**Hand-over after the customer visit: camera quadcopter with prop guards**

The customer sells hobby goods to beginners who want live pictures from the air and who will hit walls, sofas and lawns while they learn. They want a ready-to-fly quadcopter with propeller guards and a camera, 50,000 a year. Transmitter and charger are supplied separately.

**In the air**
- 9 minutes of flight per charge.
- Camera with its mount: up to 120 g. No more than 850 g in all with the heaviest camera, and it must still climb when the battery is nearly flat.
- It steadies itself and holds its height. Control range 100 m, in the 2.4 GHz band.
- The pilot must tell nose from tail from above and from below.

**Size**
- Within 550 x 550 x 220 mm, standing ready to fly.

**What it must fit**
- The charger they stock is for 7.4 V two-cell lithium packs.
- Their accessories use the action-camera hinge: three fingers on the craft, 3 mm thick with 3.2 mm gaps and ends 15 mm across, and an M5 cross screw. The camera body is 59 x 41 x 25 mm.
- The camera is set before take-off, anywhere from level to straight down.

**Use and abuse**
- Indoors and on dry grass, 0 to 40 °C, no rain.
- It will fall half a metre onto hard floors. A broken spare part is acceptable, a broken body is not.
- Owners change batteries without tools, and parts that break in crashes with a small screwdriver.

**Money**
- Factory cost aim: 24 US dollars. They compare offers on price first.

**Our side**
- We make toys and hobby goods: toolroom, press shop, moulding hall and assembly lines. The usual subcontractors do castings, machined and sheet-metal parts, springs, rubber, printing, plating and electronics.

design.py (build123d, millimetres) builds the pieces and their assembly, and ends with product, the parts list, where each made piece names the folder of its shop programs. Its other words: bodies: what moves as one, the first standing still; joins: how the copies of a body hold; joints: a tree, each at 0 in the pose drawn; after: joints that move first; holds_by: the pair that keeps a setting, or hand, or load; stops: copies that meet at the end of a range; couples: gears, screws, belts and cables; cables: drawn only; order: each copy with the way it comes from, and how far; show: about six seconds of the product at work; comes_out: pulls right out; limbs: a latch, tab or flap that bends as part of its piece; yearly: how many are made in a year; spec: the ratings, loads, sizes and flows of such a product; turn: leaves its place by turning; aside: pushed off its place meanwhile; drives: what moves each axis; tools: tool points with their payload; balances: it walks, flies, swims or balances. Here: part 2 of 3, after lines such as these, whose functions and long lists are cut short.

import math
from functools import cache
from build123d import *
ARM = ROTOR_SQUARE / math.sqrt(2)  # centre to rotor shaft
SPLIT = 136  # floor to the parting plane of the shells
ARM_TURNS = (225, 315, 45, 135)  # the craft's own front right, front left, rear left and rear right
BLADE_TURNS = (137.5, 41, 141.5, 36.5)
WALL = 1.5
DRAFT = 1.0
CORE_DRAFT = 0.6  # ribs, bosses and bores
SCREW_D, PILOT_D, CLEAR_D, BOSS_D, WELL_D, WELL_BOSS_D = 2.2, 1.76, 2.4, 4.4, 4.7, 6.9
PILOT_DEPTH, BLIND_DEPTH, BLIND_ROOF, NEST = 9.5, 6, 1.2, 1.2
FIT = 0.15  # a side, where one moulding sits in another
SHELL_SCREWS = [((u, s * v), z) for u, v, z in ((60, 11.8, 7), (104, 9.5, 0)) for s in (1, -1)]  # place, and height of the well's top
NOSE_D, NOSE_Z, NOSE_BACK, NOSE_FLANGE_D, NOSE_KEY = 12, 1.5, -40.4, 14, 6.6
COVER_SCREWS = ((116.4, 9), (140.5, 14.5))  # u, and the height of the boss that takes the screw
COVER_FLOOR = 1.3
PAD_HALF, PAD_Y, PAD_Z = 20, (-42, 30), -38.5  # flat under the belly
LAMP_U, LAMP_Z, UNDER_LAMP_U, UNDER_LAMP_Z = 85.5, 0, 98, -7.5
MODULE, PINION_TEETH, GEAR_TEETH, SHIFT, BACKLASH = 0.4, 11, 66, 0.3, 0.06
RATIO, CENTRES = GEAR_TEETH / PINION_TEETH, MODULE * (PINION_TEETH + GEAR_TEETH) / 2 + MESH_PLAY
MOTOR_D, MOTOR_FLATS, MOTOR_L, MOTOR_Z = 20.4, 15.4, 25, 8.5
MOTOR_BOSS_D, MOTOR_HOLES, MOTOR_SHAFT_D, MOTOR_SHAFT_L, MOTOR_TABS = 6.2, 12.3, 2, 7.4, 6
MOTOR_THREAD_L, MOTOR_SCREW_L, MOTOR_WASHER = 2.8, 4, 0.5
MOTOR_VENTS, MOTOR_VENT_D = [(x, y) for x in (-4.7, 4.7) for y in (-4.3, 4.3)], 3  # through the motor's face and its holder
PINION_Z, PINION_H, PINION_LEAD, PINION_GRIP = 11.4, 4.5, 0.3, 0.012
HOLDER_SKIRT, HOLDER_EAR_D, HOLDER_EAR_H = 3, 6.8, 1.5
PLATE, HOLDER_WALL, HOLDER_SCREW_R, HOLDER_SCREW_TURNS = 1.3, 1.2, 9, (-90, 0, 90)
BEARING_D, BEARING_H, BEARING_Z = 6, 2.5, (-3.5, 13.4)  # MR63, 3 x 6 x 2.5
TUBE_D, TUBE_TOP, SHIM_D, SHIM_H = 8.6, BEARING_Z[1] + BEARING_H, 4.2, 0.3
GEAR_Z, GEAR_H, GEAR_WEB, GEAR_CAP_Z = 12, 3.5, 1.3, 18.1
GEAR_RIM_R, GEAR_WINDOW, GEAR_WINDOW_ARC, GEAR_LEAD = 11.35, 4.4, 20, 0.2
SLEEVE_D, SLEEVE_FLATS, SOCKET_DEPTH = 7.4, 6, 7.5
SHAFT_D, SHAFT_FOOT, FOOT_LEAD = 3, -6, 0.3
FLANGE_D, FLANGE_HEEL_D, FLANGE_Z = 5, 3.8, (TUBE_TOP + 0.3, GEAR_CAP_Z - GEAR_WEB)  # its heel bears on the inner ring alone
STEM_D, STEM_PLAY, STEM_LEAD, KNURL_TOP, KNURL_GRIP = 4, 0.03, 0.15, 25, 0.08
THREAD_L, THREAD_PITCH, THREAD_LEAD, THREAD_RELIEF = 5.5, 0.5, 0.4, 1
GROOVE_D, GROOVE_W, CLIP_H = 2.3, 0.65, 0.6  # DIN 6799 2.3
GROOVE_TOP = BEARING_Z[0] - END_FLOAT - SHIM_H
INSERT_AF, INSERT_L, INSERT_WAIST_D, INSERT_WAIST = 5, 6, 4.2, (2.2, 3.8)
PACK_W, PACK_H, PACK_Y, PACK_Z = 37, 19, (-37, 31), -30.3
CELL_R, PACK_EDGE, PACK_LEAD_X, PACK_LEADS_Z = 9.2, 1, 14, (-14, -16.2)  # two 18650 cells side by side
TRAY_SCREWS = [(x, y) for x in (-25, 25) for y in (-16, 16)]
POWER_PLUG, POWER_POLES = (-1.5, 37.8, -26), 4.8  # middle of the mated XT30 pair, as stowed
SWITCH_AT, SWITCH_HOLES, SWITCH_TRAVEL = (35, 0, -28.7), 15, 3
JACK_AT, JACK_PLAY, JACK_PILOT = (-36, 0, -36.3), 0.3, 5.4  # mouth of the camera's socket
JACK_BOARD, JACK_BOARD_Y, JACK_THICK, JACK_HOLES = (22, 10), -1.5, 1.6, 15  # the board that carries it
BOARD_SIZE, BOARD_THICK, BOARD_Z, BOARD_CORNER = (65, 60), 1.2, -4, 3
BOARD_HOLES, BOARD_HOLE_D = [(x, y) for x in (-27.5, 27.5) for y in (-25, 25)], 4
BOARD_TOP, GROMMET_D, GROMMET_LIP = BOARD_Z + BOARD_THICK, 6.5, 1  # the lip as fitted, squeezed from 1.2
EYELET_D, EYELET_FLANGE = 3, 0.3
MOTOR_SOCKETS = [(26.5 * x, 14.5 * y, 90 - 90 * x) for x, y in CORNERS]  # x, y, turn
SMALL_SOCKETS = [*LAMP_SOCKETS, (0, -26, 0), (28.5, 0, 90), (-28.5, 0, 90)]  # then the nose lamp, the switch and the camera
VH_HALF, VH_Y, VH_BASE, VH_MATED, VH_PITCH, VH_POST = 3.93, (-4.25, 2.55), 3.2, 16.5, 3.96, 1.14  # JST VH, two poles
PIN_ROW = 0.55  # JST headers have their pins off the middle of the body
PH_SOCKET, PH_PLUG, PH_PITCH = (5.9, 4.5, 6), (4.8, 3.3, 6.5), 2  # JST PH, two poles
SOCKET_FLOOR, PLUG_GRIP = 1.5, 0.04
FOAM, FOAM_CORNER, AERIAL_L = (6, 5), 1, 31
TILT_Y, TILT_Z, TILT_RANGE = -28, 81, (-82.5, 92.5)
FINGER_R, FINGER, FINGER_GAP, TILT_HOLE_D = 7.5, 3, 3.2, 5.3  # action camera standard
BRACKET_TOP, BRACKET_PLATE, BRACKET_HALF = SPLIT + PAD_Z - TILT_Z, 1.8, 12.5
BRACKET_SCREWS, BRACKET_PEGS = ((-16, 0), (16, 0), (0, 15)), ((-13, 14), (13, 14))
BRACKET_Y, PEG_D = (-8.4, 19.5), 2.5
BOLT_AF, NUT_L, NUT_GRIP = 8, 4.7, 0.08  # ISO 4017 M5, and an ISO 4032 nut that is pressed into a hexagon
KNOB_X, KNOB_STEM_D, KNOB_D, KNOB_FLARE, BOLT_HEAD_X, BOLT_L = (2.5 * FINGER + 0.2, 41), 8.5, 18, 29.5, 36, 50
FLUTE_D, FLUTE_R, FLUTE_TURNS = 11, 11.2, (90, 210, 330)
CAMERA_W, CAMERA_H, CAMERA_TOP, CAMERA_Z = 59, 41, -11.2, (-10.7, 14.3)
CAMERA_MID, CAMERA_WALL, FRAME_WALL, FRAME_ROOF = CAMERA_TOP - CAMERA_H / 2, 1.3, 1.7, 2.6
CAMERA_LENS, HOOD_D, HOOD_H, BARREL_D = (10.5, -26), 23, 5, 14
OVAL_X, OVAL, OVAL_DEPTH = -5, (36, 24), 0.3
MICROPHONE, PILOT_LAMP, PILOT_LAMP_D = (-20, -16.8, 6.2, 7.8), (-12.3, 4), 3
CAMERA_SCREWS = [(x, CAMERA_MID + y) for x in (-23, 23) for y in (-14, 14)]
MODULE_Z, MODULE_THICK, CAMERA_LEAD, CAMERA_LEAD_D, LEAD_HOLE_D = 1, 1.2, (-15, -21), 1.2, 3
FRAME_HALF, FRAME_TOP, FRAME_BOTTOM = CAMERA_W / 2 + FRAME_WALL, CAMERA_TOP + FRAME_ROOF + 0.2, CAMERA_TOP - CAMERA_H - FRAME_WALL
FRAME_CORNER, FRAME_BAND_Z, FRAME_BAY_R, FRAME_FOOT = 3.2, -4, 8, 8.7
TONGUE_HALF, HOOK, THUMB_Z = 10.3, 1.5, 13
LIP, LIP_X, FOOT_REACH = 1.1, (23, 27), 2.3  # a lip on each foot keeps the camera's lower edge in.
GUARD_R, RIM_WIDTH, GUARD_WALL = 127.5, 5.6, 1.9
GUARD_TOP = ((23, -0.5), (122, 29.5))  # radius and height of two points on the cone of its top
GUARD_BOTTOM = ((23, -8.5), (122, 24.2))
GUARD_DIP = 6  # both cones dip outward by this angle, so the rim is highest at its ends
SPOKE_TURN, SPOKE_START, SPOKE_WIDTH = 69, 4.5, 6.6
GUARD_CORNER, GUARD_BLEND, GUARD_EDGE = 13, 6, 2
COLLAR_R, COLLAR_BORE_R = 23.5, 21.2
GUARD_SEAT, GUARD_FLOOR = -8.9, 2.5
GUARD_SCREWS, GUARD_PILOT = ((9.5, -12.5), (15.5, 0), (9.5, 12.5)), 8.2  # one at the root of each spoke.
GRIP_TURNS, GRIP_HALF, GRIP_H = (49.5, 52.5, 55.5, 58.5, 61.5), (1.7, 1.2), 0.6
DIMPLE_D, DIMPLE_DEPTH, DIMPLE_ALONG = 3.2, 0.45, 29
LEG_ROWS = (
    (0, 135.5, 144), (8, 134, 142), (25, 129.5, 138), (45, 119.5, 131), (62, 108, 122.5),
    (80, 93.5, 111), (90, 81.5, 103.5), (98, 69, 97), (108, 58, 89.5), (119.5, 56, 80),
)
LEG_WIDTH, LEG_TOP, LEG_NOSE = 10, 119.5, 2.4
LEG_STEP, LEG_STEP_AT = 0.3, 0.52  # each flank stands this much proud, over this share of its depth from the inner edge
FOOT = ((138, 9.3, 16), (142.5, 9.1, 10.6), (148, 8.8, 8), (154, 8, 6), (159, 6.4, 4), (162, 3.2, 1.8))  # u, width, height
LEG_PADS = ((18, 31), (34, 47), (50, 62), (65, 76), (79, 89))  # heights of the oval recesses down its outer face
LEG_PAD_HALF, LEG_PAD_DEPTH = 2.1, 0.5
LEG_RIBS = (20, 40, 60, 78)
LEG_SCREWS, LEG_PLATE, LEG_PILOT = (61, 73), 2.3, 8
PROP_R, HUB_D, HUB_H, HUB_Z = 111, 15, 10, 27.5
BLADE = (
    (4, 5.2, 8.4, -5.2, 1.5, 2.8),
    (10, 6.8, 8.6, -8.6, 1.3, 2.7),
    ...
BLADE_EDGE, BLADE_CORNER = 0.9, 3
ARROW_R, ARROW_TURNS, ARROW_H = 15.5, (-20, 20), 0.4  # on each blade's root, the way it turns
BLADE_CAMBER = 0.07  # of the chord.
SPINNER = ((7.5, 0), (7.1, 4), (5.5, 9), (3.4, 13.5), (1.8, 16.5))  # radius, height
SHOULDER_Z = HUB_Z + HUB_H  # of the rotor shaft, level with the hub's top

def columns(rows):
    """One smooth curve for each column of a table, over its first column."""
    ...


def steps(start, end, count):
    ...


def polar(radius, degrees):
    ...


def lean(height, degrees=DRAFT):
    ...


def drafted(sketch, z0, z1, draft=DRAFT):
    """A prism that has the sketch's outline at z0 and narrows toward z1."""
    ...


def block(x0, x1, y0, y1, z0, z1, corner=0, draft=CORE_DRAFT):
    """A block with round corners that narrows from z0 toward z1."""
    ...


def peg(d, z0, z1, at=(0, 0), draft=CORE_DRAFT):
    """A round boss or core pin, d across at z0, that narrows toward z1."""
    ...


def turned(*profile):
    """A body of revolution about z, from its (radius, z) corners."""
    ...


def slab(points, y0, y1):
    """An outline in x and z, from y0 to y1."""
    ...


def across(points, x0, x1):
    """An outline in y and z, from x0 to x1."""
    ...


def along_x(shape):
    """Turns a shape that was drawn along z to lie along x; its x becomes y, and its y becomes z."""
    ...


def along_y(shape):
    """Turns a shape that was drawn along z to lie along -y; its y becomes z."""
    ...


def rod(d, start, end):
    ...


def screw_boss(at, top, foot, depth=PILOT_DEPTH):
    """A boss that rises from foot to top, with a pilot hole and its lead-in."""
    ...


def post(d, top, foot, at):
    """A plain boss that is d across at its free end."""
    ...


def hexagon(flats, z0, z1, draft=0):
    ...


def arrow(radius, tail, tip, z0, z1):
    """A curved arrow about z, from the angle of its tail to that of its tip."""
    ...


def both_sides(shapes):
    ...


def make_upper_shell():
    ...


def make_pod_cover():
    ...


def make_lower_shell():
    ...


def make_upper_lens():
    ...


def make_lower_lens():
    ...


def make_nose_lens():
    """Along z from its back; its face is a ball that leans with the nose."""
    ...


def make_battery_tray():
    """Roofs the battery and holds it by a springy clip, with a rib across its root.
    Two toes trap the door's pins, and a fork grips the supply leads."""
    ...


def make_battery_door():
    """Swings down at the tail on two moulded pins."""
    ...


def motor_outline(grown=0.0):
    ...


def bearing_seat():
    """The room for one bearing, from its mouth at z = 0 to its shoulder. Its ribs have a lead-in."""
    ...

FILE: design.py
def holder_bores():
    """The two bearing seats and the bore between their shoulders, as the upper and the lower core pin."""
    low, high = BEARING_Z
    upper = Pos(0, 0, TUBE_TOP) * Rot(180, 0, 0) * bearing_seat() + peg(5.3, high, low + BEARING_H)
    return upper, Pos(0, 0, low) * bearing_seat()


def make_motor_holder():
    """Seats the motor's nose and carries the bearing tube."""
    top, motor, ears = MOTOR_Z + PLATE, (-CENTRES, 0), [polar(HOLDER_SCREW_R, turn) for turn in HOLDER_SCREW_TURNS]
    cover_u, cover_z = COVER_SCREWS[1]
    with BuildPart() as holder:
        with BuildSketch(Plane.XY.offset(MOTOR_Z)):
            with Locations(motor):
                add(motor_outline(HOLDER_WALL + 0.2))
            with Locations((-4, 0)):
                Rectangle(8, 14)
            Circle(HOLDER_SCREW_R - 1)
            with Locations(*ears):
                Circle(HOLDER_EAR_D / 2)
        extrude(amount=PLATE)
        with Locations(motor):
            add(drafted(motor_outline(HOLDER_WALL + 0.2), MOTOR_Z, MOTOR_Z - HOLDER_SKIRT, CORE_DRAFT))
            add(drafted(motor_outline(FIT + 0.05), MOTOR_Z - HOLDER_SKIRT, MOTOR_Z, CORE_DRAFT), mode=Mode.SUBTRACT)
        add([peg(TUBE_D, MOTOR_Z, TUBE_TOP), peg(TUBE_D, MOTOR_Z, BEARING_Z[0])])
        add([
            peg(HOLDER_EAR_D, MOTOR_Z, MOTOR_Z - HOLDER_EAR_H, at, 0) - peg(BOSS_D + 2 * FIT, MOTOR_Z, MOTOR_Z - HOLDER_EAR_H, at, 0)
            for at in ears
        ])
        add(post(BOSS_D, cover_z, top, (cover_u - ARM, 0)))
        add([
            *holder_bores(), peg(PILOT_D, cover_z, MOTOR_Z, (cover_u - ARM, 0), 0), peg(MOTOR_BOSS_D + 0.1, MOTOR_Z, top, motor, 0),
        ], mode=Mode.SUBTRACT)
        add([peg(CLEAR_D, MOTOR_Z, top, at, 0) for at in ears], mode=Mode.SUBTRACT)
        add([peg(CLEAR_D, MOTOR_Z, top, (-CENTRES, s * MOTOR_HOLES / 2), 0) for s in (-1, 1)], mode=Mode.SUBTRACT)
        add([peg(MOTOR_VENT_D, MOTOR_Z, top, (x - CENTRES, y), 0) for x, y in MOTOR_VENTS], mode=Mode.SUBTRACT)
    return holder.part


def teeth(count, shift):
    """An involute wheel of 20 degrees, with a gap on +x."""
    pitch_r, pressure = MODULE * count / 2, math.radians(20)
    base_r, root_r, tip_r = pitch_r * math.cos(pressure), pitch_r + MODULE * (shift - 1.25), pitch_r + MODULE * (shift + 1)
    thick = MODULE * (math.pi / 2 + 2 * shift * math.tan(pressure)) - BACKLASH
    involute = lambda a: math.tan(a) - a
    half = lambda r: math.degrees(thick / (2 * pitch_r) + involute(pressure) - involute(math.acos(min(base_r / r, 1))))
    start_r, pitch = max(root_r, base_r), 360 / count
    radii = (start_r, (start_r + tip_r) / 2, tip_r)
    edges = []
    for k in range(count):
        middle = (k + 0.5) * pitch
        for s in (-1, 1):
            edges.append(Edge.make_three_point_arc(*[polar(r, middle + s * half(r)) for r in radii]))
            if start_r > root_r:
                edges.append(Edge.make_line(polar(root_r, middle + s * half(start_r)), polar(start_r, middle + s * half(start_r))))
        edges.append(Edge.make_three_point_arc(*[polar(tip_r, middle + s * half(tip_r)) for s in (-1, 0, 1)]))
        edges.append(Edge.make_three_point_arc(*[polar(root_r, k * pitch + s * (pitch / 2 - half(start_r))) for s in (-1, 0, 1)]))
    return Face(Wire(edges))


def make_pinion():
    """Pressed on the motor's shaft."""
    with BuildPart() as pinion:
        extrude(teeth(PINION_TEETH, SHIFT), PINION_H, dir=(0, 0, 1))
        r = MOTOR_SHAFT_D / 2
        add(turned((0, 0), (r + PINION_LEAD, 0), (r, PINION_LEAD), (r, PINION_H), (0, PINION_H)), mode=Mode.SUBTRACT)
    return pinion.part


def gear_hollow():
    """The room under the gear's web and cap, which takes the top of the bearing tube."""
    web, rim, cap, roof, bore = GEAR_Z + GEAR_H - GEAR_WEB, GEAR_RIM_R, TUBE_D / 2 + 0.5, FLANGE_Z[1], STEM_D / 2
    return turned(
        (0, GEAR_Z), (rim + 0.05, GEAR_Z), (rim, web), (cap + 0.05, web), (cap, roof), (bore + GEAR_LEAD, roof),
        (bore - GEAR_LEAD, roof + 2 * GEAR_LEAD), (0, roof + 2 * GEAR_LEAD),
    )


def gear_core_pin():
    return peg(STEM_D - 0.1, GEAR_Z, HUB_Z + SOCKET_DEPTH)


def gear_blank():
    top, sleeve_top, cap = GEAR_Z + GEAR_H, HUB_Z + SOCKET_DEPTH, TUBE_D / 2 + 0.5 + GEAR_WEB
    with BuildPart() as gear:
        extrude(Pos(0, 0, GEAR_Z) * teeth(GEAR_TEETH, -SHIFT), GEAR_H, dir=(0, 0, 1))
        add(peg(2 * cap, top, GEAR_CAP_Z))
        add(post(SLEEVE_D, sleeve_top, GEAR_CAP_Z, (0, 0)))
        flat = (
            (SLEEVE_FLATS / 2, sleeve_top), (SLEEVE_FLATS / 2 + lean(SOCKET_DEPTH + 0.5, CORE_DRAFT), HUB_Z - 0.5), (SLEEVE_D, HUB_Z - 0.5),
            (SLEEVE_D, sleeve_top),
        )
        add(both_sides([across(flat, -5, 5)]), mode=Mode.SUBTRACT)
        add([gear_hollow(), gear_core_pin()], mode=Mode.SUBTRACT)
        with BuildSketch(Plane.XY.offset(top)), PolarLocations(0, 4):  # the holder's screws go in through these windows
            SlotArc(Edge.make_three_point_arc(*[polar(HOLDER_SCREW_R, s * GEAR_WINDOW_ARC / 2) for s in (-1, 0, 1)]), GEAR_WINDOW)
        extrude(amount=-GEAR_H, mode=Mode.SUBTRACT)
    return gear.part


def make_main_gear():
    """Pressed over the rotor shaft's knurl, down to its flange; the flats of its sleeve drive the propeller."""
    with BuildPart() as gear:
        add(gear_blank())
        add(peg(STEM_D, GEAR_Z, HUB_Z + SOCKET_DEPTH, draft=0), mode=Mode.SUBTRACT)
    return gear.part


def make_rotor_shaft():
    """From the foot up: a groove for the clip, the journal (g6), a flange, the knurled stem for the gear,
    a shoulder that the spinner's insert is tightened on, and M3 of either hand."""
    r, stem, knurl, waist = SHAFT_D / 2, (STEM_D - STEM_PLAY) / 2, (STEM_D + KNURL_GRIP) / 2, GROOVE_D / 2
    groove, thread, top = GROOVE_TOP - GROOVE_W, SHOULDER_Z + THREAD_RELIEF, SHOULDER_Z + THREAD_L
    with BuildPart() as shaft:
        add(turned(
            (0, SHAFT_FOOT), (r - FOOT_LEAD, SHAFT_FOOT), (r, SHAFT_FOOT + FOOT_LEAD),
            (r, groove), (waist, groove), (waist, GROOVE_TOP), (r, GROOVE_TOP),
            (r, TUBE_TOP), (FLANGE_HEEL_D / 2, TUBE_TOP), (FLANGE_D / 2, FLANGE_Z[0]), (FLANGE_D / 2, FLANGE_Z[1]),
            (knurl, FLANGE_Z[1]), (knurl, KNURL_TOP), (stem, KNURL_TOP + FOOT_LEAD),
            (stem, SHOULDER_Z - STEM_LEAD), (stem - STEM_LEAD, SHOULDER_Z), (waist, SHOULDER_Z), (waist, thread),
            (r, thread), (r, top - THREAD_LEAD), (r - THREAD_LEAD, top), (0, top),
        ))
    return shaft.part


# Guard


def guard_height(line, radius):
    (r0, z0), (r1, z1) = line
    return z0 + (z1 - z0) * (radius - r0) / (r1 - r0)


def guard_below(line, drop=0.0):
    """All that lies under one of the guard's two cones."""
    near, far, floor = 12, GUARD_R + 90, -70
    cone = turned(
        (0, floor), (far, floor), (far, guard_height(line, far) - drop), (near, guard_height(line, near) - drop),
        (0, guard_height(line, near) - drop),
    )
    return Rot(0, GUARD_DIP, 0) * Rot(0, 0, 180) * cone


def guard_under():
    """The space under the guard: its lower cone, and the level face of its floor."""
    floor = GUARD_SEAT - GUARD_FLOOR
    with BuildPart() as under:
        add(guard_below(GUARD_BOTTOM))
        add(block(-60, 60, -60, 60, floor, -50, draft=0))
        add(peg(2 * COLLAR_R + 1.6, 0, floor, draft=3), mode=Mode.SUBTRACT)
    return under.part


def guard_wheel(inset=0.0):
    """Rim, three spokes and collar as an upright prism with draft, inset from their outer faces."""
    foot, head = -13, 30
    grown = lean(30, CORE_DRAFT) - inset
    half_spoke = SPOKE_WIDTH / 2 - inset

    def sector(radius, shift):
        far = [(SPOKE_START + polar(2 * GUARD_R, s * SPOKE_TURN)[0], polar(2 * GUARD_R, s * SPOKE_TURN)[1]) for s in (1, -1)]
        with BuildSketch() as fan:
            with Locations((-shift / math.sin(math.radians(SPOKE_TURN)), 0)):
                Polygon((SPOKE_START, 0), far[1], (3 * GUARD_R, 0), far[0], align=None)
            Circle(radius, mode=Mode.INTERSECT)
        return fan.sketch

    with BuildSketch() as outline:
        add(sector(GUARD_R + grown, half_spoke))
        fillet([v for v in outline.vertices() if abs(v.Y) > 50], GUARD_CORNER - inset)
        Circle(COLLAR_R - inset)
    shrunk = lean(head - foot, CORE_DRAFT)
    with BuildSketch() as window:
        add(sector(GUARD_R - RIM_WIDTH - grown + shrunk, shrunk - half_spoke))
        Circle(COLLAR_R - inset - shrunk, mode=Mode.SUBTRACT)
        with Locations((0, half_spoke - shrunk)):
            Rectangle(2 * GUARD_R, 2 * GUARD_R, align=(Align.MIN, Align.MIN), mode=Mode.INTERSECT)
        fillet(window.vertices(), GUARD_BLEND + inset)
    with BuildPart() as wheel:
        add(drafted(outline.sketch, foot, head, CORE_DRAFT))
        opening = drafted(window.sketch, head, foot, CORE_DRAFT)
        add([opening, opening.mirror(Plane.XZ)], mode=Mode.SUBTRACT)
    return wheel.part


def guard_channel():
    """The hollow under rim and spokes."""
    with BuildPart() as channel:
        add(guard_wheel(GUARD_WALL))
        add(guard_below(GUARD_TOP, GUARD_WALL + 0.3), mode=Mode.INTERSECT)
        add(peg(2 * COLLAR_R + 4, 10, -20), mode=Mode.SUBTRACT)
    return channel.part


def make_guard():
    rim_r, (long, wide) = GUARD_R - RIM_WIDTH / 2, GRIP_HALF
    with BuildPart() as guard:
        add(guard_wheel())
        add(guard_below(GUARD_TOP), mode=Mode.INTERSECT)
        top = max(guard.faces().filter_by(lambda face: face.normal_at().Z > 0.9), key=lambda face: face.area)
        fillet(top.edges().filter_by(lambda edge: (edge @ 0.5).length > COLLAR_BORE_R and (edge @ 0.5).X > 0), GUARD_EDGE)
        level = lambda at: top.find_intersection_points(Axis((*at, 0), (0, 0, 1)))[0][0].Z
        for turn in (*GRIP_TURNS, *[-turn for turn in GRIP_TURNS]):
            z = level(polar(rim_r, turn))
            add(Rot(0, 0, turn) * block(rim_r - long, rim_r + long, -wide, wide, z - 1.1, z + GRIP_H, 0.9, 10))
        x, y = polar(DIMPLE_ALONG, SPOKE_TURN)
        for at in ((SPOKE_START + x, y), (SPOKE_START + x, -y), (rim_r - 4, 0)):
            add(peg(DIMPLE_D + 0.3, level(at) + 1, level(at) - DIMPLE_DEPTH, at, 10), mode=Mode.SUBTRACT)
        add(guard_under(), mode=Mode.SUBTRACT)
        add(guard_channel(), mode=Mode.SUBTRACT)
        add(peg(2 * COLLAR_BORE_R + 2 * lean(GUARD_SEAT - 3), 3, GUARD_SEAT, draft=DRAFT), mode=Mode.SUBTRACT)
        add(collar_gap(), mode=Mode.SUBTRACT)
        add([peg(CLEAR_D, 0, -15, at, 0) for at in GUARD_SCREWS], mode=Mode.SUBTRACT)
    return guard.part


def collar_gap():
    """The side of the collar that is open toward the arm."""
    x, y = polar(40, SPOKE_TURN)
    start = SPOKE_START - (SPOKE_WIDTH / 2 + 0.5) / math.sin(math.radians(SPOKE_TURN))
    with BuildSketch() as gap:
        Polygon((start + 0.3, 0), (start + x, y), (-40, y), (-40, -y), (start + x, -y), align=None)
    return drafted(gap.sketch, 10, -15)


# Leg


@cache
def leg_body(depth=0.0, past=0.0):
    """The leg lofted through level sections, depth below its outer faces; past lengthens it at the open inner side."""
    inner, outer = columns(LEG_ROWS)
    with BuildPart() as body:
        for z in steps(-1, LEG_TOP + 1, 20):
            u0, u1 = inner(z) - past, outer(z) - depth * math.hypot(1, outer(z + 0.5) - outer(z - 0.5))
            crease = u0 + LEG_STEP_AT * (u1 - u0)
            corners = ((u0, 0), (u1, 0)) if depth else ((u0, LEG_STEP), (crease, LEG_STEP), (crease + 2 * LEG_STEP, 0), (u1, 0))
            flank = [(u, LEG_WIDTH / 2 - depth - lean(u - u0) + proud) for u, proud in corners]
            with BuildSketch(Plane.XY.offset(z)) as section:
                Polygon(*[(u, -v) for u, v in flank], *reversed(flank), align=None)
                fillet(section.vertices().group_by(Axis.X)[-1], LEG_NOSE - depth)
        loft()
    return body.part


@cache
def leg_outside():
    heel, toe = FOOT[0][0], FOOT[-1][0]
    width, height = columns(FOOT)
    with BuildPart() as foot:
        for u in steps(heel, toe, 12):
            with BuildSketch(Plane.YZ.offset(u)) as section:
                with Locations((0, -1)):
                    Rectangle(width(u), height(u) + 1, align=(Align.CENTER, Align.MIN))
                fillet(section.vertices().group_by(Axis.Y)[-1], min(LEG_NOSE, 0.42 * width(u), 0.8 * height(u)))
        loft()
    with BuildPart() as outside:
        add([leg_body(), foot.part])
        add(slab(
            ((LEG_ROWS[0][1], 0), (toe + 5, lean(toe + 5 - LEG_ROWS[0][1], CORE_DRAFT)), (toe + 5, LEG_TOP), (40, LEG_TOP), (40, 0)), -10,
            10,
        ), mode=Mode.INTERSECT)
        add([
            along_x(block(-LEG_PAD_HALF, LEG_PAD_HALF, z0, z1, 160, 95, LEG_PAD_HALF - 0.2, 0)) - leg_body(LEG_PAD_DEPTH, 1)
            for z0, z1 in LEG_PADS
        ], mode=Mode.SUBTRACT)
    return outside.part


@cache
def leg_room():
    """The channel, open toward the middle of the craft, with its ribs and the hollow of the foot."""
    inner = columns(LEG_ROWS)[0]
    with BuildPart() as room:
        add(leg_body(WALL, 3))
        add(along_x(block(-9, 9, 1.2, LEG_TOP - LEG_PLATE + 0.2, 50, 146)), mode=Mode.INTERSECT)
        add([along_x(block(-9, 9, z - 0.75, z + 0.75, inner(z) + 22, inner(z) + 1.5)) for z in LEG_RIBS], mode=Mode.SUBTRACT)
        add(along_x(block(-2.8, 2.8, 1.2, 7.5, 133, 156, 1, 2)) & slab(((130, 0), (157, 0), (157, 2.9), (143, 7), (130, 7.5)), -5, 5))
    return room.part


def leg_holes():
    return [peg(CLEAR_D, LEG_TOP, LEG_TOP - LEG_PLATE - 1, (u, 0), 0) for u in LEG_SCREWS]


def make_leg():
    with BuildPart() as leg:
        add(leg_outside())
        add(leg_room(), mode=Mode.SUBTRACT)
        add(leg_holes(), mode=Mode.SUBTRACT)
    return leg.part


# Propellers and spinner


def blade_body(hand, under=False):
    """One blade along +x. With under, the solid below its camber surface instead, a little wider than the blade."""
    lines = columns(BLADE)
    sections = []
    for r in steps(BLADE[0][0], BLADE[-1][0], 18):
        nose_y, nose_z, tail_y, tail_z, thick = (line(r) for line in lines)
        chord = nose_y - tail_y

        def point(f, face):
            swell = max(4 * f * (1 - f) * (1.25 - f / 2), 0)
            camber = nose_z + (tail_z - nose_z) * f + 4 * BLADE_CAMBER * chord * f * (1 - f)
            return Vector(r, hand * (nose_y - chord * f), camber + face * (BLADE_EDGE + (thick - BLADE_EDGE) * swell) / 2)

        if under:
            top = [point(f, 0) for f in steps(-0.04, 1.04, 6)]
            bottom = [Vector(r, p.Y + s * hand * lean(p.Z + 2, 5), -2) for p, s in ((top[-1], -1), (top[0], 1))]
        else:
            top, bottom = [point(f, 1) for f in steps(0, 1, 6)], [point(f, -1) for f in steps(1, 0, 6)]
        curves = [Edge.make_spline(points, parameters=list(range(len(points)))) for points in (top, bottom)]
        sections.append(Wire([curves[0], Edge.make_line(top[-1], bottom[0]), curves[1], Edge.make_line(bottom[-1], top[0])]))
    return Solid.make_loft(sections)


def hub_hollow():
    """The ring that cores the hub, and the socket with two flats for the gear's sleeve."""
    with BuildPart() as hollow:
        add(peg(HUB_D - 2.7, -1, SOCKET_DEPTH, draft=DRAFT))
        add(turned((0, -2), (SLEEVE_D / 2 + 1.15, -2), (SLEEVE_D / 2 + 1.35, HUB_H), (0, HUB_H)), mode=Mode.SUBTRACT)
        with BuildSketch() as socket:
            Circle(SLEEVE_D / 2 + 0.2)
            Rectangle(HUB_D, SLEEVE_FLATS + 0.4, mode=Mode.INTERSECT)
        add(drafted(socket.sketch, -1, SOCKET_DEPTH, CORE_DRAFT))
        add(peg(STEM_D + 0.2, 0, HUB_H, draft=0))
    return hollow.part


def blade_ramp(hand):
    """The space under one blade. The hub's wall leans the other way there, for draft."""
    return blade_body(hand, under=True) - peg(HUB_D - 2 * lean(HUB_H) - 0.1, HUB_H, -3, draft=DRAFT)


def propeller(hand):
    tip = BLADE[-1]
    with BuildPart() as blade:
        add(blade_body(hand))
        with BuildSketch(Plane.XY.offset(-5)):
            Rectangle(2 * PROP_R + 10, 60)
            with Locations((PROP_R - BLADE_CORNER - 0.5, 0)):
                Rectangle(20, 80, align=(Align.MIN, Align.CENTER), mode=Mode.SUBTRACT)
            with Locations((PROP_R - 10, hand * (tip[1] + tip[3]) / 2)):
                RectangleRounded(20, tip[1] - tip[3] + 1.5, BLADE_CORNER + 1.5)
        extrude(amount=20, mode=Mode.INTERSECT)
        add(arrow(ARROW_R, *[hand * turn for turn in ARROW_TURNS], 0, HUB_H + 2) & Pos(0, 0, ARROW_H) * blade_body(hand))
    with BuildPart() as prop:
        add(peg(HUB_D, 0, HUB_H, draft=DRAFT))
        with PolarLocations(0, 2):
            add(blade_ramp(hand), mode=Mode.SUBTRACT)
            add(blade.part)
        add(hub_hollow(), mode=Mode.SUBTRACT)
    return prop.part


def make_propeller_ccw():
    return propeller(1)


def make_propeller_cw():
    return propeller(-1)


def spinner_hollow():
    """The ring that cores the spinner, and the pin that carries its insert and cores its tip."""
    ring = turned((3.9, 0), (6.1, 0), (5.7, 3.5), (4.9, 7), (4, 7))
    return [ring, turned((0, 0), (SHAFT_D / 2, 0), (SHAFT_D / 2, INSERT_L), (1.2, INSERT_L), (1.1, 13.5), (0, 14.5))]


def make_spinner():
    """Moulded round its insert, whose hexagon takes the torque and whose waist takes the pull."""
    height = SPINNER[-1][1]
    with BuildPart() as spinner:
        with BuildSketch(Plane.XZ):
            with BuildLine():
                Spline(*SPINNER, tangents=((-0.02, 1), (-0.65, 0.75)))
                Polyline(SPINNER[-1], (0, height), (0, 0), SPINNER[0])
            make_face()
        revolve(axis=Axis.Z)
        fillet(spinner.edges().group_by(Axis.Z)[-1], 1)
        add([*spinner_hollow(), make_insert()], mode=Mode.SUBTRACT)
    return spinner.part


# Camera and its mount


def finger_outline(x0, x1, top):
    """A hinge finger that hangs from z = top, round about the x axis."""
    side = FINGER_R + lean(top, CORE_DRAFT)
    with BuildPart() as finger:
        with BuildSketch(Plane.YZ.offset(x0)):
            Circle(FINGER_R)
            Polygon((-FINGER_R, 0), (FINGER_R, 0), (side, top), (-side, top), align=None)
        extrude(amount=x1 - x0)
    return finger.part


def bracket_pockets():
    """What cores the neck and the nut's finger from above."""
    neck = block(1.6 - BRACKET_HALF, BRACKET_HALF - 1.6, -6, 6, BRACKET_TOP, FINGER_R + 2, 1)
    return [neck, block(1.6 - BRACKET_HALF + 0.2, -FINGER / 2 - FINGER_GAP - 1.6, -5.8, 5.8, FINGER_R + 2, 6, 0.8)]


def bracket_bore():
    """The hexagon for the nut, with its lead-in and a full face to bear on, and the hole for the thumbscrew, from the left."""
    left, seat, end = -BRACKET_HALF - 0.5, NUT_L - BRACKET_HALF, KNOB_X[0] + 0.5
    with BuildPart() as bore:
        add(hexagon(BOLT_AF - NUT_GRIP + 2 * lean(seat - left, CORE_DRAFT), left, seat, CORE_DRAFT))
        add(hexagon(BOLT_AF + 1.2, left, left + 1.2, 30))
        add(post(TILT_HOLE_D, end, seat, (0, 0)))
    return along_x(bore.part)


def make_camera_bracket():
    """Three fingers under a plate; its origin is on the tilt axis."""
    under, root, inner = BRACKET_TOP - BRACKET_PLATE, FINGER_R + 0.4, FINGER / 2 + FINGER_GAP
    spread = lean(root, CORE_DRAFT)
    with BuildPart() as bracket:
        add(finger_outline(-20, 20, under))
        with BuildPart(mode=Mode.INTERSECT):
            add(block(-BRACKET_HALF - 0.2, BRACKET_HALF + 0.2, -12, 12, under, root))
            for x0, x1 in ((-BRACKET_HALF, -inner), (-FINGER / 2, FINGER / 2), (inner, KNOB_X[0])):
                add(block(x0 - spread, x1 + spread, -12, 12, root, -FINGER_R - 1))
        add(block(-PAD_HALF + 0.5, PAD_HALF - 0.5, *BRACKET_Y, BRACKET_TOP, under, 3))
        add([peg(PEG_D, BRACKET_TOP, BRACKET_TOP + 1.3, at, 5) for at in BRACKET_PEGS])
        add([*bracket_pockets(), bracket_bore()], mode=Mode.SUBTRACT)
        add([peg(CLEAR_D, BRACKET_TOP, under, at, 0) for at in BRACKET_SCREWS], mode=Mode.SUBTRACT)
    return bracket.part


def frame_pocket():
    """The room for a camera of 59 x 41 x 25. Its roof opens toward the back, its sides and floor toward the front."""
    back, front = CAMERA_Z[0], CAMERA_Z[1] + 4
    spread = lean(front - back, CORE_DRAFT)
    with BuildPart() as pocket:
        for z, half, roof, floor in (
            (back, CAMERA_W / 2 - 0.15, CAMERA_TOP + spread, CAMERA_TOP - CAMERA_H + 0.2),
            (front, CAMERA_W / 2 - 0.15 + spread, CAMERA_TOP, CAMERA_TOP - CAMERA_H + 0.2 - spread),
        ):
            with BuildSketch(Plane.XY.offset(z)), Locations((0, (roof + floor) / 2)):
                RectangleRounded(2 * half, roof - floor, 1.5)
        loft(ruled=True)
    return pocket.part


def frame_window():
    """The open back, which also frees the hook."""
    return block(
        3 - CAMERA_W / 2, CAMERA_W / 2 - 3, CAMERA_TOP - CAMERA_H + 3, CAMERA_TOP + 0.34, CAMERA_Z[0] - FRAME_WALL, CAMERA_Z[0] + 0.5, 0.5,
    )


def lip_ways():
    """The ways by which the mould reaches the two lips from the back."""
    floor = CAMERA_TOP - CAMERA_H
    return [
        block(s * (LIP_X[0] - 0.3), s * (LIP_X[1] + 0.3), floor - 0.45, floor + 3.5, CAMERA_Z[0] - FRAME_WALL, CAMERA_Z[1] + 0.1)
        for s in (-1, 1)
    ]


def frame_finger(root):
    """One of the frame's two fingers; it is thickest on the parting plane."""
    half = FINGER / 2 + 0.06
    with BuildPart() as finger:
        add([block(-half, half, root - 1, FINGER_R + 1, 0, s * (FINGER_R + 1.5)) for s in (-1, 1)])
        add(along_y(finger_outline(-FINGER, FINGER, -root)), mode=Mode.INTERSECT)
    return finger.part


def frame_half(z):
    """The frame's outer shape from the parting plane to z."""
    return block(-FRAME_HALF, FRAME_HALF, FRAME_BOTTOM, FRAME_TOP, 0, z, FRAME_CORNER)


def make_camera_frame():
    """The camera's lower edge goes in behind the lips, and its upper edge clicks under the hook."""
    half, top, bottom = FRAME_HALF, FRAME_TOP, FRAME_BOTTOM
    back, front, toe = CAMERA_Z[0] - FRAME_WALL, CAMERA_Z[1] + 1.5, CAMERA_Z[1] + FOOT_REACH
    with BuildSketch() as bay:
        with Locations((TONGUE_HALF, 0)):
            Rectangle(40, 40, align=(Align.MIN, Align.MIN))
        fillet(bay.vertices().sort_by_distance((0, 0, 0))[0], FRAME_BAY_R)
    with BuildPart() as frame:
        add([frame_half(back), frame_half(front + 2)])
        add(frame_pocket(), mode=Mode.SUBTRACT)
        add([frame_window(), *lip_ways()], mode=Mode.SUBTRACT)
        notch = Pos(0, top + 2, FRAME_BAND_Z) * Rot(90, 0, 0) * Rot(0, 0, CORE_DRAFT) * drafted(bay.sketch, 0, FRAME_ROOF + 4.3, 0)
        add([notch, notch.mirror(Plane.YZ)], mode=Mode.SUBTRACT)
        flank = across(
            (
                (CAMERA_TOP - 1.1, FRAME_BAND_Z), (bottom + 12, CAMERA_Z[1] - 5), (bottom + 3.5, toe), (bottom - 1, toe), (bottom - 1, 30),
                (CAMERA_TOP - 1.1, 30),
            ),
            -40, 40,
        )
        floor_gap = block(FRAME_FOOT - half, half - FRAME_FOOT, bottom - 5, bottom + 3, front + 3, FRAME_BAND_Z)
        add([flank, floor_gap], mode=Mode.SUBTRACT)
        hook = CAMERA_Z[1] + 0.1
        lip = (
            (CAMERA_TOP + 0.4, hook), (CAMERA_TOP - HOOK, hook), (CAMERA_TOP - HOOK, hook + 0.6), (CAMERA_TOP + 0.4, front + 2),
            (CAMERA_TOP + 1, front + 2),
        )
        add(across(lip, 0.5 - TONGUE_HALF, TONGUE_HALF - 0.5))
        floor = CAMERA_TOP - CAMERA_H
        lip = ((floor - 0.4, hook), (floor + LIP, hook), (floor + LIP, hook + 0.5), (floor - 0.1, toe), (floor - 0.4, toe))
        add([across(lip, *sorted(s * x for x in LIP_X)) for s in (-1, 1)])
        add(rod(14, *[(s * (TONGUE_HALF + 1), top + 6.2, THUMB_Z) for s in (-1, 1)]), mode=Mode.SUBTRACT)  # a hollow for the thumb
        add([Pos(s * (FINGER + FINGER_GAP) / 2, 0) * frame_finger(top - 0.5) for s in (-1, 1)])
        add(rod(TILT_HOLE_D, (-10, 0, 0), (10, 0, 0)), mode=Mode.SUBTRACT)
    return frame.part

def make_thumbscrew_knob():
    """Along z, which is the product's x. It is moulded round the head of an M5 bolt."""
    start, end = KNOB_X
    with BuildPart() as knob:
        with BuildSketch(Plane.XZ):
            with BuildLine():
                Polyline(
                    (KNOB_STEM_D / 2, KNOB_FLARE), (KNOB_STEM_D / 2 - lean(KNOB_FLARE - start, CORE_DRAFT), start), (0, start), (0, end),
                    (KNOB_D / 2, end),
                )
                ThreePointArc((KNOB_D / 2, end), (KNOB_D / 2 - 1.5, (KNOB_FLARE + end) / 2 - 0.5), (KNOB_STEM_D / 2, KNOB_FLARE))
            make_face()
        revolve(axis=Axis.Z)
        add([peg(FLUTE_D, KNOB_FLARE, end, polar(FLUTE_R, turn), DRAFT) for turn in FLUTE_TURNS], mode=Mode.SUBTRACT)
        add(Pos(0, 0, BOLT_HEAD_X) * make_tilt_bolt(), mode=Mode.SUBTRACT)
    return knob.part


def camera_box(depth=0.0):
    """The camera's outer shape, or the room in it."""
    half = CAMERA_W / 2 - depth
    return block(-half, half, CAMERA_TOP - CAMERA_H + depth, CAMERA_TOP - depth, CAMERA_Z[1], CAMERA_Z[0] + depth, 2.2 - depth)


def case_top_holes():
    """The microphone's slot and the lamp's hole."""
    return [
        Pos(0, CAMERA_TOP + 0.2, 0) * Rot(90, 0, 0) * shape
        for shape in (block(*MICROPHONE, 0, 2.2, 0.7, 0), peg(PILOT_LAMP_D, 0, 2.2, PILOT_LAMP, 0))
    ]


def case_holes():
    """Screw wells and the lead's hole in the back."""
    back, floor = CAMERA_Z[0], MODULE_Z - CAMERA_WALL
    wells = [
        Pos(*at) * turned(
            (0, back), (WELL_D / 2 + 0.1, back), (WELL_D / 2, floor), (CLEAR_D / 2, floor), (CLEAR_D / 2, MODULE_Z), (0, MODULE_Z),
        )
        for at in CAMERA_SCREWS
    ]
    return [*wells, peg(LEAD_HOLE_D, back, back + CAMERA_WALL, CAMERA_LEAD, 0)]


def case_room():
    with BuildPart() as room:
        add(camera_box(CAMERA_WALL))
        add([post(WELL_BOSS_D, MODULE_Z, CAMERA_Z[0], at) for at in CAMERA_SCREWS], mode=Mode.SUBTRACT)
    return room.part


def make_camera_case():
    with BuildPart() as case:
        add(camera_box())
        fillet(case.faces().sort_by(Axis.Z)[0].edges(), 1.2)
        add([case_room(), *case_holes(), *case_top_holes()], mode=Mode.SUBTRACT)
    return case.part


def make_camera_front():
    half, face = CAMERA_W / 2 - CAMERA_WALL - 0.15, CAMERA_Z[1]
    with BuildPart() as front:
        add(block(-half, half, CAMERA_MID - CAMERA_H / 2 + CAMERA_WALL + 0.15, CAMERA_TOP - CAMERA_WALL - 0.15, face - WALL, face, 0.8))
        with BuildSketch(Plane.XY.offset(face)):
            with Locations((OVAL_X, CAMERA_MID)):
                SlotOverall(*OVAL)
        extrude(amount=-OVAL_DEPTH, mode=Mode.SUBTRACT)
        add([screw_boss(at, MODULE_Z + MODULE_THICK, face - WALL, 10) for at in CAMERA_SCREWS])
        add(peg(BARREL_D + 3, face, face - WALL, CAMERA_LENS, 0), mode=Mode.SUBTRACT)
    return front.part


def hood_hollow():
    """The bore for the lens barrel, and the ring that cores the hood."""
    r = BARREL_D / 2
    bore = turned((0, -WALL), (r + 0.25, -WALL), (r + 0.2, HOOD_H - 2.2), (4.5, HOOD_H - 2.2), (4.5, HOOD_H - 1.5), (0, HOOD_H - 1.5))
    return [bore, turned((r + 1.4, 0), (HOOD_D / 2 - 1.2, 0), (HOOD_D / 2 - 1.8, HOOD_H - 1.7), (r + 1.55, HOOD_H - 1.7))]


def make_lens_hood():
    with BuildPart() as hood:
        add(turned(
            (0, -WALL), (BARREL_D / 2 + 1.38, -WALL), (BARREL_D / 2 + 1.4, 0), (HOOD_D / 2, 0), (HOOD_D / 2 - 0.9, HOOD_H),
            (HOOD_D / 2 - 2.2, HOOD_H), (4.5, HOOD_H - 1.5), (0, HOOD_H - 1.5),
        ))
        add(hood_hollow(), mode=Mode.SUBTRACT)
    return hood.part


# Flight board


def make_flight_board():
    """The bare board, with a hole for a grommet at each corner."""
    with BuildPart() as board:
        with BuildSketch():
            RectangleRounded(*BOARD_SIZE, BOARD_CORNER)
            with Locations(*BOARD_HOLES):
                Circle(BOARD_HOLE_D / 2, mode=Mode.SUBTRACT)
        extrude(amount=BOARD_THICK)
    return board.part


def make_socket_board():
    """Carries the camera's socket, and takes the plug's push and pull to two screws."""
    with BuildPart() as board:
        with BuildSketch():
            with Locations((0, JACK_BOARD_Y)):
                RectangleRounded(*JACK_BOARD, 1)
            with GridLocations(JACK_HOLES, 0, 2, 1):
                Circle(CLEAR_D / 2, mode=Mode.SUBTRACT)
        extrude(amount=JACK_THICK)
    return board.part


def make_sensor_foam():
    """Keeps rotor wash and light off the barometer."""
    with BuildPart() as foam:
        with BuildSketch():
            RectangleRounded(FOAM[0], FOAM[0], FOAM_CORNER)
        extrude(amount=FOAM[1])
    return foam.part


# Bought parts, to their catalogue sizes.


def pan_screw(d, length, head_d, head_h, point):
    with BuildPart() as screw:
        add(turned(
            (0, -length), (d / 2 - point[0], -length), (d / 2, point[1] - length), (d / 2, 0), (head_d / 2, 0), (head_d / 2, head_h * 0.55),
            (head_d / 3.2, head_h), (0, head_h),
        ))
        add([Rot(0, 0, turn) * block(-1.1, 1.1, -0.25, 0.25, head_h, head_h - 0.9, draft=0) for turn in (0, 90)], mode=Mode.SUBTRACT)
    return screw.part


def make_screw(length=6.5):
    return pan_screw(SCREW_D, length, 4.2, 1.8, (0.9, 1.76))


def make_motor_screw():
    """With its captive spring washer, pressed flat."""
    with BuildPart() as screw:
        with Locations((0, 0, MOTOR_WASHER)):
            add(pan_screw(2, MOTOR_SCREW_L, 4, 1.6, (0.25, 0.25)))
        add(peg(4.4, 0, MOTOR_WASHER, draft=0))
    return screw.part


def ring(bore, d, height):
    with BuildPart() as part:
        add(turned((bore / 2, 0), (d / 2, 0), (d / 2, height), (bore / 2, height)))
    return part.part


def make_outer_ring():
    """With its two shields, which reach into the inner ring's recesses."""
    with BuildPart() as outer:
        add(ring(5.2, BEARING_D, BEARING_H))
        with Locations((0, 0, 0.1), (0, 0, BEARING_H - 0.3)):
            add(ring(3.9, 5.2, 0.2))
    return outer.part


def make_inner_ring():
    with BuildPart() as inner:
        add([ring(SHAFT_D, 3.8, BEARING_H), Pos(0, 0, 0.33) * ring(SHAFT_D, 4.4, BEARING_H - 0.66)])
    return inner.part


def make_motor_can():
    """Flat-sided can with its front boss, two M2 holes, vents at both ends and the end bell; z = 0 is its front face."""
    with BuildPart() as can:
        add(drafted(motor_outline(), 0, -MOTOR_L, 0))
        add([peg(MOTOR_BOSS_D, 0, 1.3, draft=0), peg(8, -MOTOR_L, -MOTOR_L - 1.8, draft=0)])
        add([peg(13.4, -3.05, 2 - MOTOR_L, draft=0), peg(MOTOR_SHAFT_D + 0.04, 2, -MOTOR_L - 1.2, draft=0)], mode=Mode.SUBTRACT)
        add([peg(MOTOR_VENT_D, 0, -6, at, 0) for at in MOTOR_VENTS], mode=Mode.SUBTRACT)
        add(block(-2.5, 2.5, -MOTOR_D, MOTOR_D, 3 - MOTOR_L, 6.5 - MOTOR_L, draft=0), mode=Mode.SUBTRACT)
        add([peg(2, 0, -MOTOR_THREAD_L, (0, s * MOTOR_HOLES / 2), 0) for s in (-1, 1)], mode=Mode.SUBTRACT)
        add([
            block(-MOTOR_FLATS / 2 - 0.8, -MOTOR_FLATS / 2, y - 0.9, y + 0.9, 4 - MOTOR_L, 1 - MOTOR_L, draft=0)
            for y in (-MOTOR_TABS / 2, MOTOR_TABS / 2)
        ])
    return can.part


def make_motor_armature():
    """Its shaft ends in a straight knurl, a little over size, for the pinion."""
    r, knurl = MOTOR_SHAFT_D / 2, PINION_Z - MOTOR_Z
    with BuildPart() as armature:
        add(turned(
            (0, -MOTOR_L - 1), (r, -MOTOR_L - 1), (r, 2.1 - MOTOR_L), (2.2, 2.1 - MOTOR_L), (2.2, 7 - MOTOR_L), (6.3, 7 - MOTOR_L),
            (6.3, -5), (2, -5), (2, -3.1), (r, -3.1),
            (r, knurl), (r + PINION_GRIP / 2, knurl + 0.2), (r + PINION_GRIP / 2, MOTOR_SHAFT_L - 0.3), (r - 0.2, MOTOR_SHAFT_L),
            (0, MOTOR_SHAFT_L),
        ))
    return armature.part


def make_clip():
    with BuildPart() as clip:
        add(ring(GROOVE_D, 6, CLIP_H))
        add(drafted(Face(Wire.make_polygon([(0, -0.95), (3.2, -1.2), (3.2, 1.2), (0, 0.95)])), 0, CLIP_H, 0), mode=Mode.SUBTRACT)
    return clip.part


def make_led(d):
    """Flange on z = 0, leads below."""
    height = 8.6 if d == 5 else 5.16
    with BuildPart() as led:
        add([peg(d + 0.8, 0, 1, draft=0), peg(d, 1, height - d / 2, draft=0), block(-1.5, 1.5, -0.25, 0.25, 0, -4, draft=0)])
        with Locations((0, 0, height - d / 2)):
            Sphere(d / 2, arc_size1=0, align=(Align.CENTER, Align.CENTER, Align.MIN))
    return led.part


def make_aerial():
    """A quarter wave of wire, bent over under the crown."""
    upright, bend = 15, 4
    with BuildPart() as aerial:
        with BuildLine(Plane.YZ):
            Line((0, 0), (0, upright))
            turn = JernArc((0, upright), (0, 1), bend, -70)
            PolarLine(turn @ 1, AERIAL_L - upright - turn.length, 20)
        with BuildSketch():
            Circle(0.5)
        sweep()
    return aerial.part


def make_grommet(d, hole, bore, sheet, lip):
    """The sheet that it sits in stands on z = 0."""
    with BuildPart() as grommet:
        add(turned(
            (bore / 2, -lip), (d / 2, -lip), (d / 2, 0), (hole / 2, 0), (hole / 2, sheet), (d / 2, sheet), (d / 2, sheet + lip),
            (bore / 2, sheet + lip),
        ))
    return grommet.part


def make_eyelet():
    """The screw clamps on this, and not on the rubber round it."""
    foot, top = -GROMMET_LIP, BOARD_THICK + GROMMET_LIP
    with BuildPart() as eyelet:
        add([peg(EYELET_D, foot, top, draft=0), peg(5.5, foot, foot - EYELET_FLANGE, draft=0)])
        add(peg(SCREW_D + 0.1, foot - EYELET_FLANGE, top, draft=0), mode=Mode.SUBTRACT)
    return eyelet.part


def motor_posts(side):
    return [
        block(x - side / 2, x + side / 2, PIN_ROW - VH_POST / 2, PIN_ROW + VH_POST / 2, VH_BASE, 10.9, draft=0)
        for x in (-VH_PITCH / 2, VH_PITCH / 2)
    ]


def make_motor_socket():
    """B2P-VH: a base, two square posts, and the wall that keys and latches the plug."""
    y = VH_Y[1]
    with BuildPart() as socket:
        add([block(-VH_HALF, VH_HALF, *VH_Y, 0, VH_BASE, draft=0), *motor_posts(VH_POST)])
        add(across(((y, 0), (y + 1.7, 0), (y + 1.7, VH_BASE), (y + 1.2, VH_BASE), (y + 1.2, 9.4), (y, 9.4)), -2.73, 2.73))
    return socket.part


def make_motor_plug():
    """VHR-2N where it stands when mated, with its thumb latch."""
    y = VH_Y[1] - 0.1
    with BuildPart() as plug:
        add(block(-VH_HALF, VH_HALF, VH_Y[0], y, VH_BASE, VH_MATED, draft=0))
        add(across(((y, 9.8), (y + 1.5, 9.8), (y + 1.5, 5.5), (y + 2.7, 5.5), (y + 3.8, 14), (y + 2.6, 14), (y + 2.1, 11), (y, 11)), -2, 2))
        add(motor_posts(VH_POST - PLUG_GRIP), mode=Mode.SUBTRACT)
    return plug.part


def make_plug(grip=0.0):
    """PHR-2, with the key that lets it in one way only."""
    width, depth, height = PH_PLUG
    with BuildPart() as plug:
        add(block((grip - width) / 2, (width - grip) / 2, -depth / 2, depth / 2, 0, height, draft=0))
        add(block(-0.6, 0.6, depth / 2, depth / 2 + 0.55, 0, height, draft=0))
    return plug.part


def make_socket():
    """B2B-PH-K; it grips its plug across the width."""
    width, depth, height = PH_SOCKET
    with BuildPart() as socket:
        add(block(-width / 2, width / 2, -depth / 2, depth / 2, 0, height, draft=0))
        add([Pos(0, 0, SOCKET_FLOOR) * make_plug(PLUG_GRIP), block(-0.6, 0.6, 0, depth, SOCKET_FLOOR, height, draft=0)], mode=Mode.SUBTRACT)
    return socket.part


def make_power_plug(male):
    """One half of an XT30 pair along x; they part at x = 0."""
    with BuildPart() as half:
        add(along_x(block(-5.1, 5.1, -2.6, 2.6, 0, 11.5 if male else -5.5, 1.2, 0)))
        nose = 4.3 - PLUG_GRIP / 2 * male
        add(along_x(block(-nose, nose, -1.8, 1.8, 0, 6, 0.8, 0)), mode=Mode.SUBTRACT if male else Mode.ADD)
    return half.part


def make_battery():
    """Two 18650 cells in a sleeve, with the balance socket and a pull tab at its end."""
    with BuildPart() as pack:
        with BuildSketch(Plane.XZ.offset(-PACK_Y[0])):
            with Locations((0, PACK_H / 2)):
                RectangleRounded(PACK_W, PACK_H, CELL_R)
        extrude(amount=PACK_Y[1] - PACK_Y[0], dir=(0, 1, 0))
        fillet([edge for face in pack.faces().filter_by(Axis.Y) for edge in face.edges()], PACK_EDGE)
        add(block(5, 14, PACK_Y[1] - 3, PACK_Y[1] + 10, 10, 10.3, 2, 0))
        add(block(6, 14, PACK_Y[1] - 5, PACK_Y[1], 4, 7.5, draft=0), mode=Mode.SUBTRACT)
    return pack.part


def make_switch_body():
    """Its plate lies on z = 0, and its slot runs along y."""
    with BuildPart() as body:
        add([block(-2.85, 2.85, -9.75, 9.75, 0, 0.5, draft=0), block(-2.85, 2.85, -5.2, 5.2, 0.5, 5.5, draft=0)])
        add([block(-0.4, 0.4, y - 0.7, y + 0.7, 5.5, 8, draft=0) for y in (-3, 0, 3)])
        add([peg(2.3, 0, 0.5, (0, s * SWITCH_HOLES / 2), 0) for s in (-1, 1)], mode=Mode.SUBTRACT)
        reach = 1.5 + SWITCH_TRAVEL / 2
        add([
            block(-1.55, 1.55, -reach, reach, 0, 0.5, draft=0), block(-2.25, 2.25, -reach - 1.3, reach + 1.3, 0.5, 3.1, draft=0),
        ], mode=Mode.SUBTRACT)
    return body.part


def make_switch_slider():
    with BuildPart() as slider:
        add([block(-1.5, 1.5, -1.5, 1.5, 0.55, -10, draft=0), block(-2.2, 2.2, -2.7, 2.7, 0.55, 3.05, draft=0)])
    return slider.part


def make_insert():
    low, high = INSERT_WAIST
    with BuildPart() as insert:
        add([hexagon(INSERT_AF, 0, low), peg(INSERT_WAIST_D, low, high, draft=0), hexagon(INSERT_AF, high, INSERT_L)])
        add(peg(SHAFT_D, 0, INSERT_L, draft=0), mode=Mode.SUBTRACT)
    return insert.part


def make_tilt_nut():
    flat, corner, bevel = BOLT_AF / 2, BOLT_AF / 2 + 0.85, 0.5
    with BuildPart() as nut:
        add(hexagon(BOLT_AF, 0, NUT_L))
        add(turned((2.5, 0), (flat, 0), (corner, bevel), (corner, NUT_L - bevel), (flat, NUT_L), (2.5, NUT_L)), mode=Mode.INTERSECT)
    return nut.part


def make_tilt_bolt():
    with BuildPart() as bolt:
        add([hexagon(BOLT_AF, 0, 3.5), turned((0, 0), (2.5, 0), (2.5, 0.6 - BOLT_L), (1.9, -BOLT_L), (0, -BOLT_L))])
    return bolt.part


def make_camera_module():
    """Board, radio, processor, sensor mount and lens barrel."""
    top = MODULE_Z + MODULE_THICK
    x, y = CAMERA_LENS
    with BuildPart() as module:
        add(block(-26.5, 26.5, CAMERA_MID - 17.5, CAMERA_MID + 17.5, MODULE_Z, top, 2, 0))
        add([
            block(x - 8, x + 8, y - 8, y + 8, top, top + 4, draft=0),
            block(-18, -2, CAMERA_MID - 10, CAMERA_MID + 10, top, top + 2.5, draft=0),
            block(0, 14, CAMERA_MID - 15, CAMERA_MID - 1, MODULE_Z, MODULE_Z - 2, draft=0),
        ])
        add(peg(BARREL_D, top + 4, CAMERA_Z[1] + HOOD_H - 2.4, CAMERA_LENS, 0))
        add([peg(CLEAR_D, MODULE_Z, top, at, 0) for at in CAMERA_SCREWS], mode=Mode.SUBTRACT)
    return module.part


# Places
DECK = Pos(0, 0, SPLIT)
ARMS = [DECK * Rot(0, 0, turn) for turn in ARM_TURNS]
PODS = [arm * Pos(ARM, 0, 0) for arm in ARMS]
ROTORS = [Pos(pod.position) * Rot(0, 0, turn) for pod, turn in zip(PODS, BLADE_TURNS)]
MOTORS = [pod * Pos(-CENTRES, 0, MOTOR_Z) for pod in PODS]
ARMATURES = [
    motor * Rot(0, 0, RATIO * (arm + 180 - blade) + 180 / PINION_TEETH) for motor, arm, blade in zip(MOTORS, ARM_TURNS, BLADE_TURNS)
]  # a pinion's tooth in a gap of the gear
UPSIDE_DOWN = Rot(180, 0, 0)
HINGE = Pos(0, TILT_Y, TILT_Z)
CAMERA = HINGE * Rot(90, 0, 0)
THUMBSCREW = HINGE * Location(Plane.YZ)
NOSE = DECK * Pos(0, NOSE_BACK, NOSE_Z) * Rot(90, 0, 0)
SWITCH = DECK * Pos(SWITCH_AT)
JACK = DECK * Pos(JACK_AT) * Pos(0, 0, PH_SOCKET[2] + JACK_THICK) * Rot(0, 0, 90) * UPSIDE_DOWN
MOTOR_PORTS = [DECK * Pos(x, y, BOARD_TOP) * Rot(0, 0, turn) for x, y, turn in MOTOR_SOCKETS]
SMALL_PORTS = [
    *[DECK * Pos(x, y, BOARD_TOP) * Rot(0, 0, turn) for x, y, turn in SMALL_SOCKETS],
    JACK * Pos(0, 0, JACK_THICK),
]

if __name__ == "__main__":
    screw, long_screw = make_screw(), make_screw(9.5)
    cover, guard, leg, upper_lens, lower_lens = make_pod_cover(), make_guard(), make_leg(), make_upper_lens(), make_lower_lens()
    holder, gear, pinion, shaft = make_motor_holder(), make_main_gear(), make_pinion(), make_rotor_shaft()
    ccw, cw, spinner = make_propeller_ccw(), make_propeller_cw(), make_spinner()
    can, armature, motor_screw, clip = make_motor_can(), make_motor_armature(), make_motor_screw(), make_clip()
    grommet, eyelet = make_grommet(GROMMET_D, BOARD_HOLE_D, EYELET_D, BOARD_THICK, GROMMET_LIP), make_eyelet()
    outer_ring, inner_ring, shim = make_outer_ring(), make_inner_ring(), ring(SHAFT_D + 0.05, SHIM_D, SHIM_H)
    insert, led, small_led = make_insert(), make_led(5), make_led(3)
    motor_socket, motor_plug, socket, plug = make_motor_socket(), make_motor_plug(), make_socket(), make_plug()
    seam_seat, cover_seat = [Pos(u, 0, z + COVER_FLOOR) for u, z in COVER_SCREWS]
    assembly = Compound(children=[
        DECK * make_lower_shell(),  # Lower shell-1
        DECK * make_upper_shell(),  # Upper shell-1
        *[arm * cover for arm in ARMS],  # Pod cover
        *[pod * guard for pod in PODS],  # Guard
        *[Rot(0, 0, turn) * leg for turn in ARM_TURNS],  # Leg
        *[arm * upper_lens for arm in ARMS[:2]],  # Green upper lens
        *[arm * upper_lens for arm in ARMS[2:]],  # Red upper lens
        *[arm * lower_lens for arm in ARMS[:2]],  # Green lower lens
        *[arm * lower_lens for arm in ARMS[2:]],  # Red lower lens
        NOSE * make_nose_lens(),  # Nose lens-1
        *[arm * Pos(LAMP_U, 0, LAMP_Z) * led for arm in ARMS[:2]],  # Green lamp
        *[arm * Pos(LAMP_U, 0, LAMP_Z) * led for arm in ARMS[2:]],  # Red lamp
        *[arm * Pos(UNDER_LAMP_U, 0, UNDER_LAMP_Z + 1) * UPSIDE_DOWN * small_led for arm in ARMS[:2]],  # Green under lamp
        *[arm * Pos(UNDER_LAMP_U, 0, UNDER_LAMP_Z + 1) * UPSIDE_DOWN * small_led for arm in ARMS[2:]],  # Red under lamp
        NOSE * Pos(0, 0, -1) * led,  # Nose lamp-1
        *[pod * holder for pod in PODS],  # Motor holder
        *[motor * can for motor in MOTORS],  # Motor can
        *[place * armature for place in ARMATURES],  # Motor armature
        *[place * Pos(0, 0, PINION_Z - MOTOR_Z) * pinion for place in ARMATURES],  # Pinion
        *[motor * Pos(0, s * MOTOR_HOLES / 2, PLATE) * motor_screw for motor in MOTORS for s in (-1, 1)],  # Motor screw
        *[pod * Pos(0, 0, z) * outer_ring for pod in PODS for z in BEARING_Z],  # Bearing outer ring
        *[rotor * Pos(0, 0, z) * inner_ring for rotor in ROTORS for z in BEARING_Z],  # Bearing inner ring
        *[rotor * Pos(0, 0, GROOVE_TOP) * shim for rotor in ROTORS],  # Shim
        *[rotor * shaft for rotor in ROTORS[::2]],  # Right-hand shaft
        *[rotor * shaft for rotor in ROTORS[1::2]],  # Left-hand shaft
        *[rotor * Pos(0, 0, GROOVE_TOP - GROOVE_W) * clip for rotor in ROTORS],  # Shaft clip
        *[rotor * gear for rotor in ROTORS],  # Main gear
        *[rotor * Pos(0, 0, HUB_Z) * ccw for rotor in ROTORS[::2]],  # Propeller CCW
        *[rotor * Pos(0, 0, HUB_Z) * cw for rotor in ROTORS[1::2]],  # Propeller CW
        *[rotor * Pos(0, 0, SHOULDER_Z) * spinner for rotor in ROTORS],  # Spinner
        *[rotor * Pos(0, 0, SHOULDER_Z) * insert for rotor in ROTORS[::2]],  # Right-hand insert
        *[rotor * Pos(0, 0, SHOULDER_Z) * insert for rotor in ROTORS[1::2]],  # Left-hand insert
        *[
            pod * Pos(*polar(HOLDER_SCREW_R, turn), MOTOR_Z + PLATE) * long_screw for pod in PODS for turn in HOLDER_SCREW_TURNS
        ],  # Holder screw
        *[arm * seam_seat * screw for arm in ARMS],  # Seam screw
        *[arm * cover_seat * screw for arm in ARMS],  # Cover screw
        *[arm * Pos(*at, z - NEST - WALL) * UPSIDE_DOWN * long_screw for arm in ARMS for at, z in SHELL_SCREWS],  # Shell screw
        *[pod * Pos(*at, GUARD_SEAT - GUARD_FLOOR) * UPSIDE_DOWN * long_screw for pod in PODS for at in GUARD_SCREWS],  # Guard screw
        *[arm * Pos(u, 0, LEG_TOP - LEG_PLATE - SPLIT) * UPSIDE_DOWN * long_screw for arm in ARMS for u in LEG_SCREWS],  # Leg screw
        DECK * make_battery_tray(),  # Battery tray-1
        *[DECK * Pos(*at, PACK_Z + 1 + WALL) * screw for at in TRAY_SCREWS],  # Tray screw
        DECK * make_battery_door(),  # Battery door-1
        DECK * Pos(0, 0, PACK_Z) * make_battery(),  # Battery-1
        DECK * Pos(POWER_PLUG) * make_power_plug(False),  # Battery plug-1
        DECK * Pos(POWER_PLUG) * make_power_plug(True),  # Supply plug-1
        SWITCH * make_switch_body(),  # Switch body-1
        SWITCH * Pos(0, -SWITCH_TRAVEL / 2, 0) * make_switch_slider(),  # Switch slider-1
        *[SWITCH * Pos(0, s * SWITCH_HOLES / 2, 0.5) * screw for s in (-1, 1)],  # Switch screw
        JACK * make_socket_board(),  # Socket board-1
        *[JACK * Pos(s * JACK_HOLES / 2, 0) * UPSIDE_DOWN * screw for s in (-1, 1)],  # Socket screw
        DECK * Pos(0, 0, BOARD_Z) * make_flight_board(),  # Flight board-1
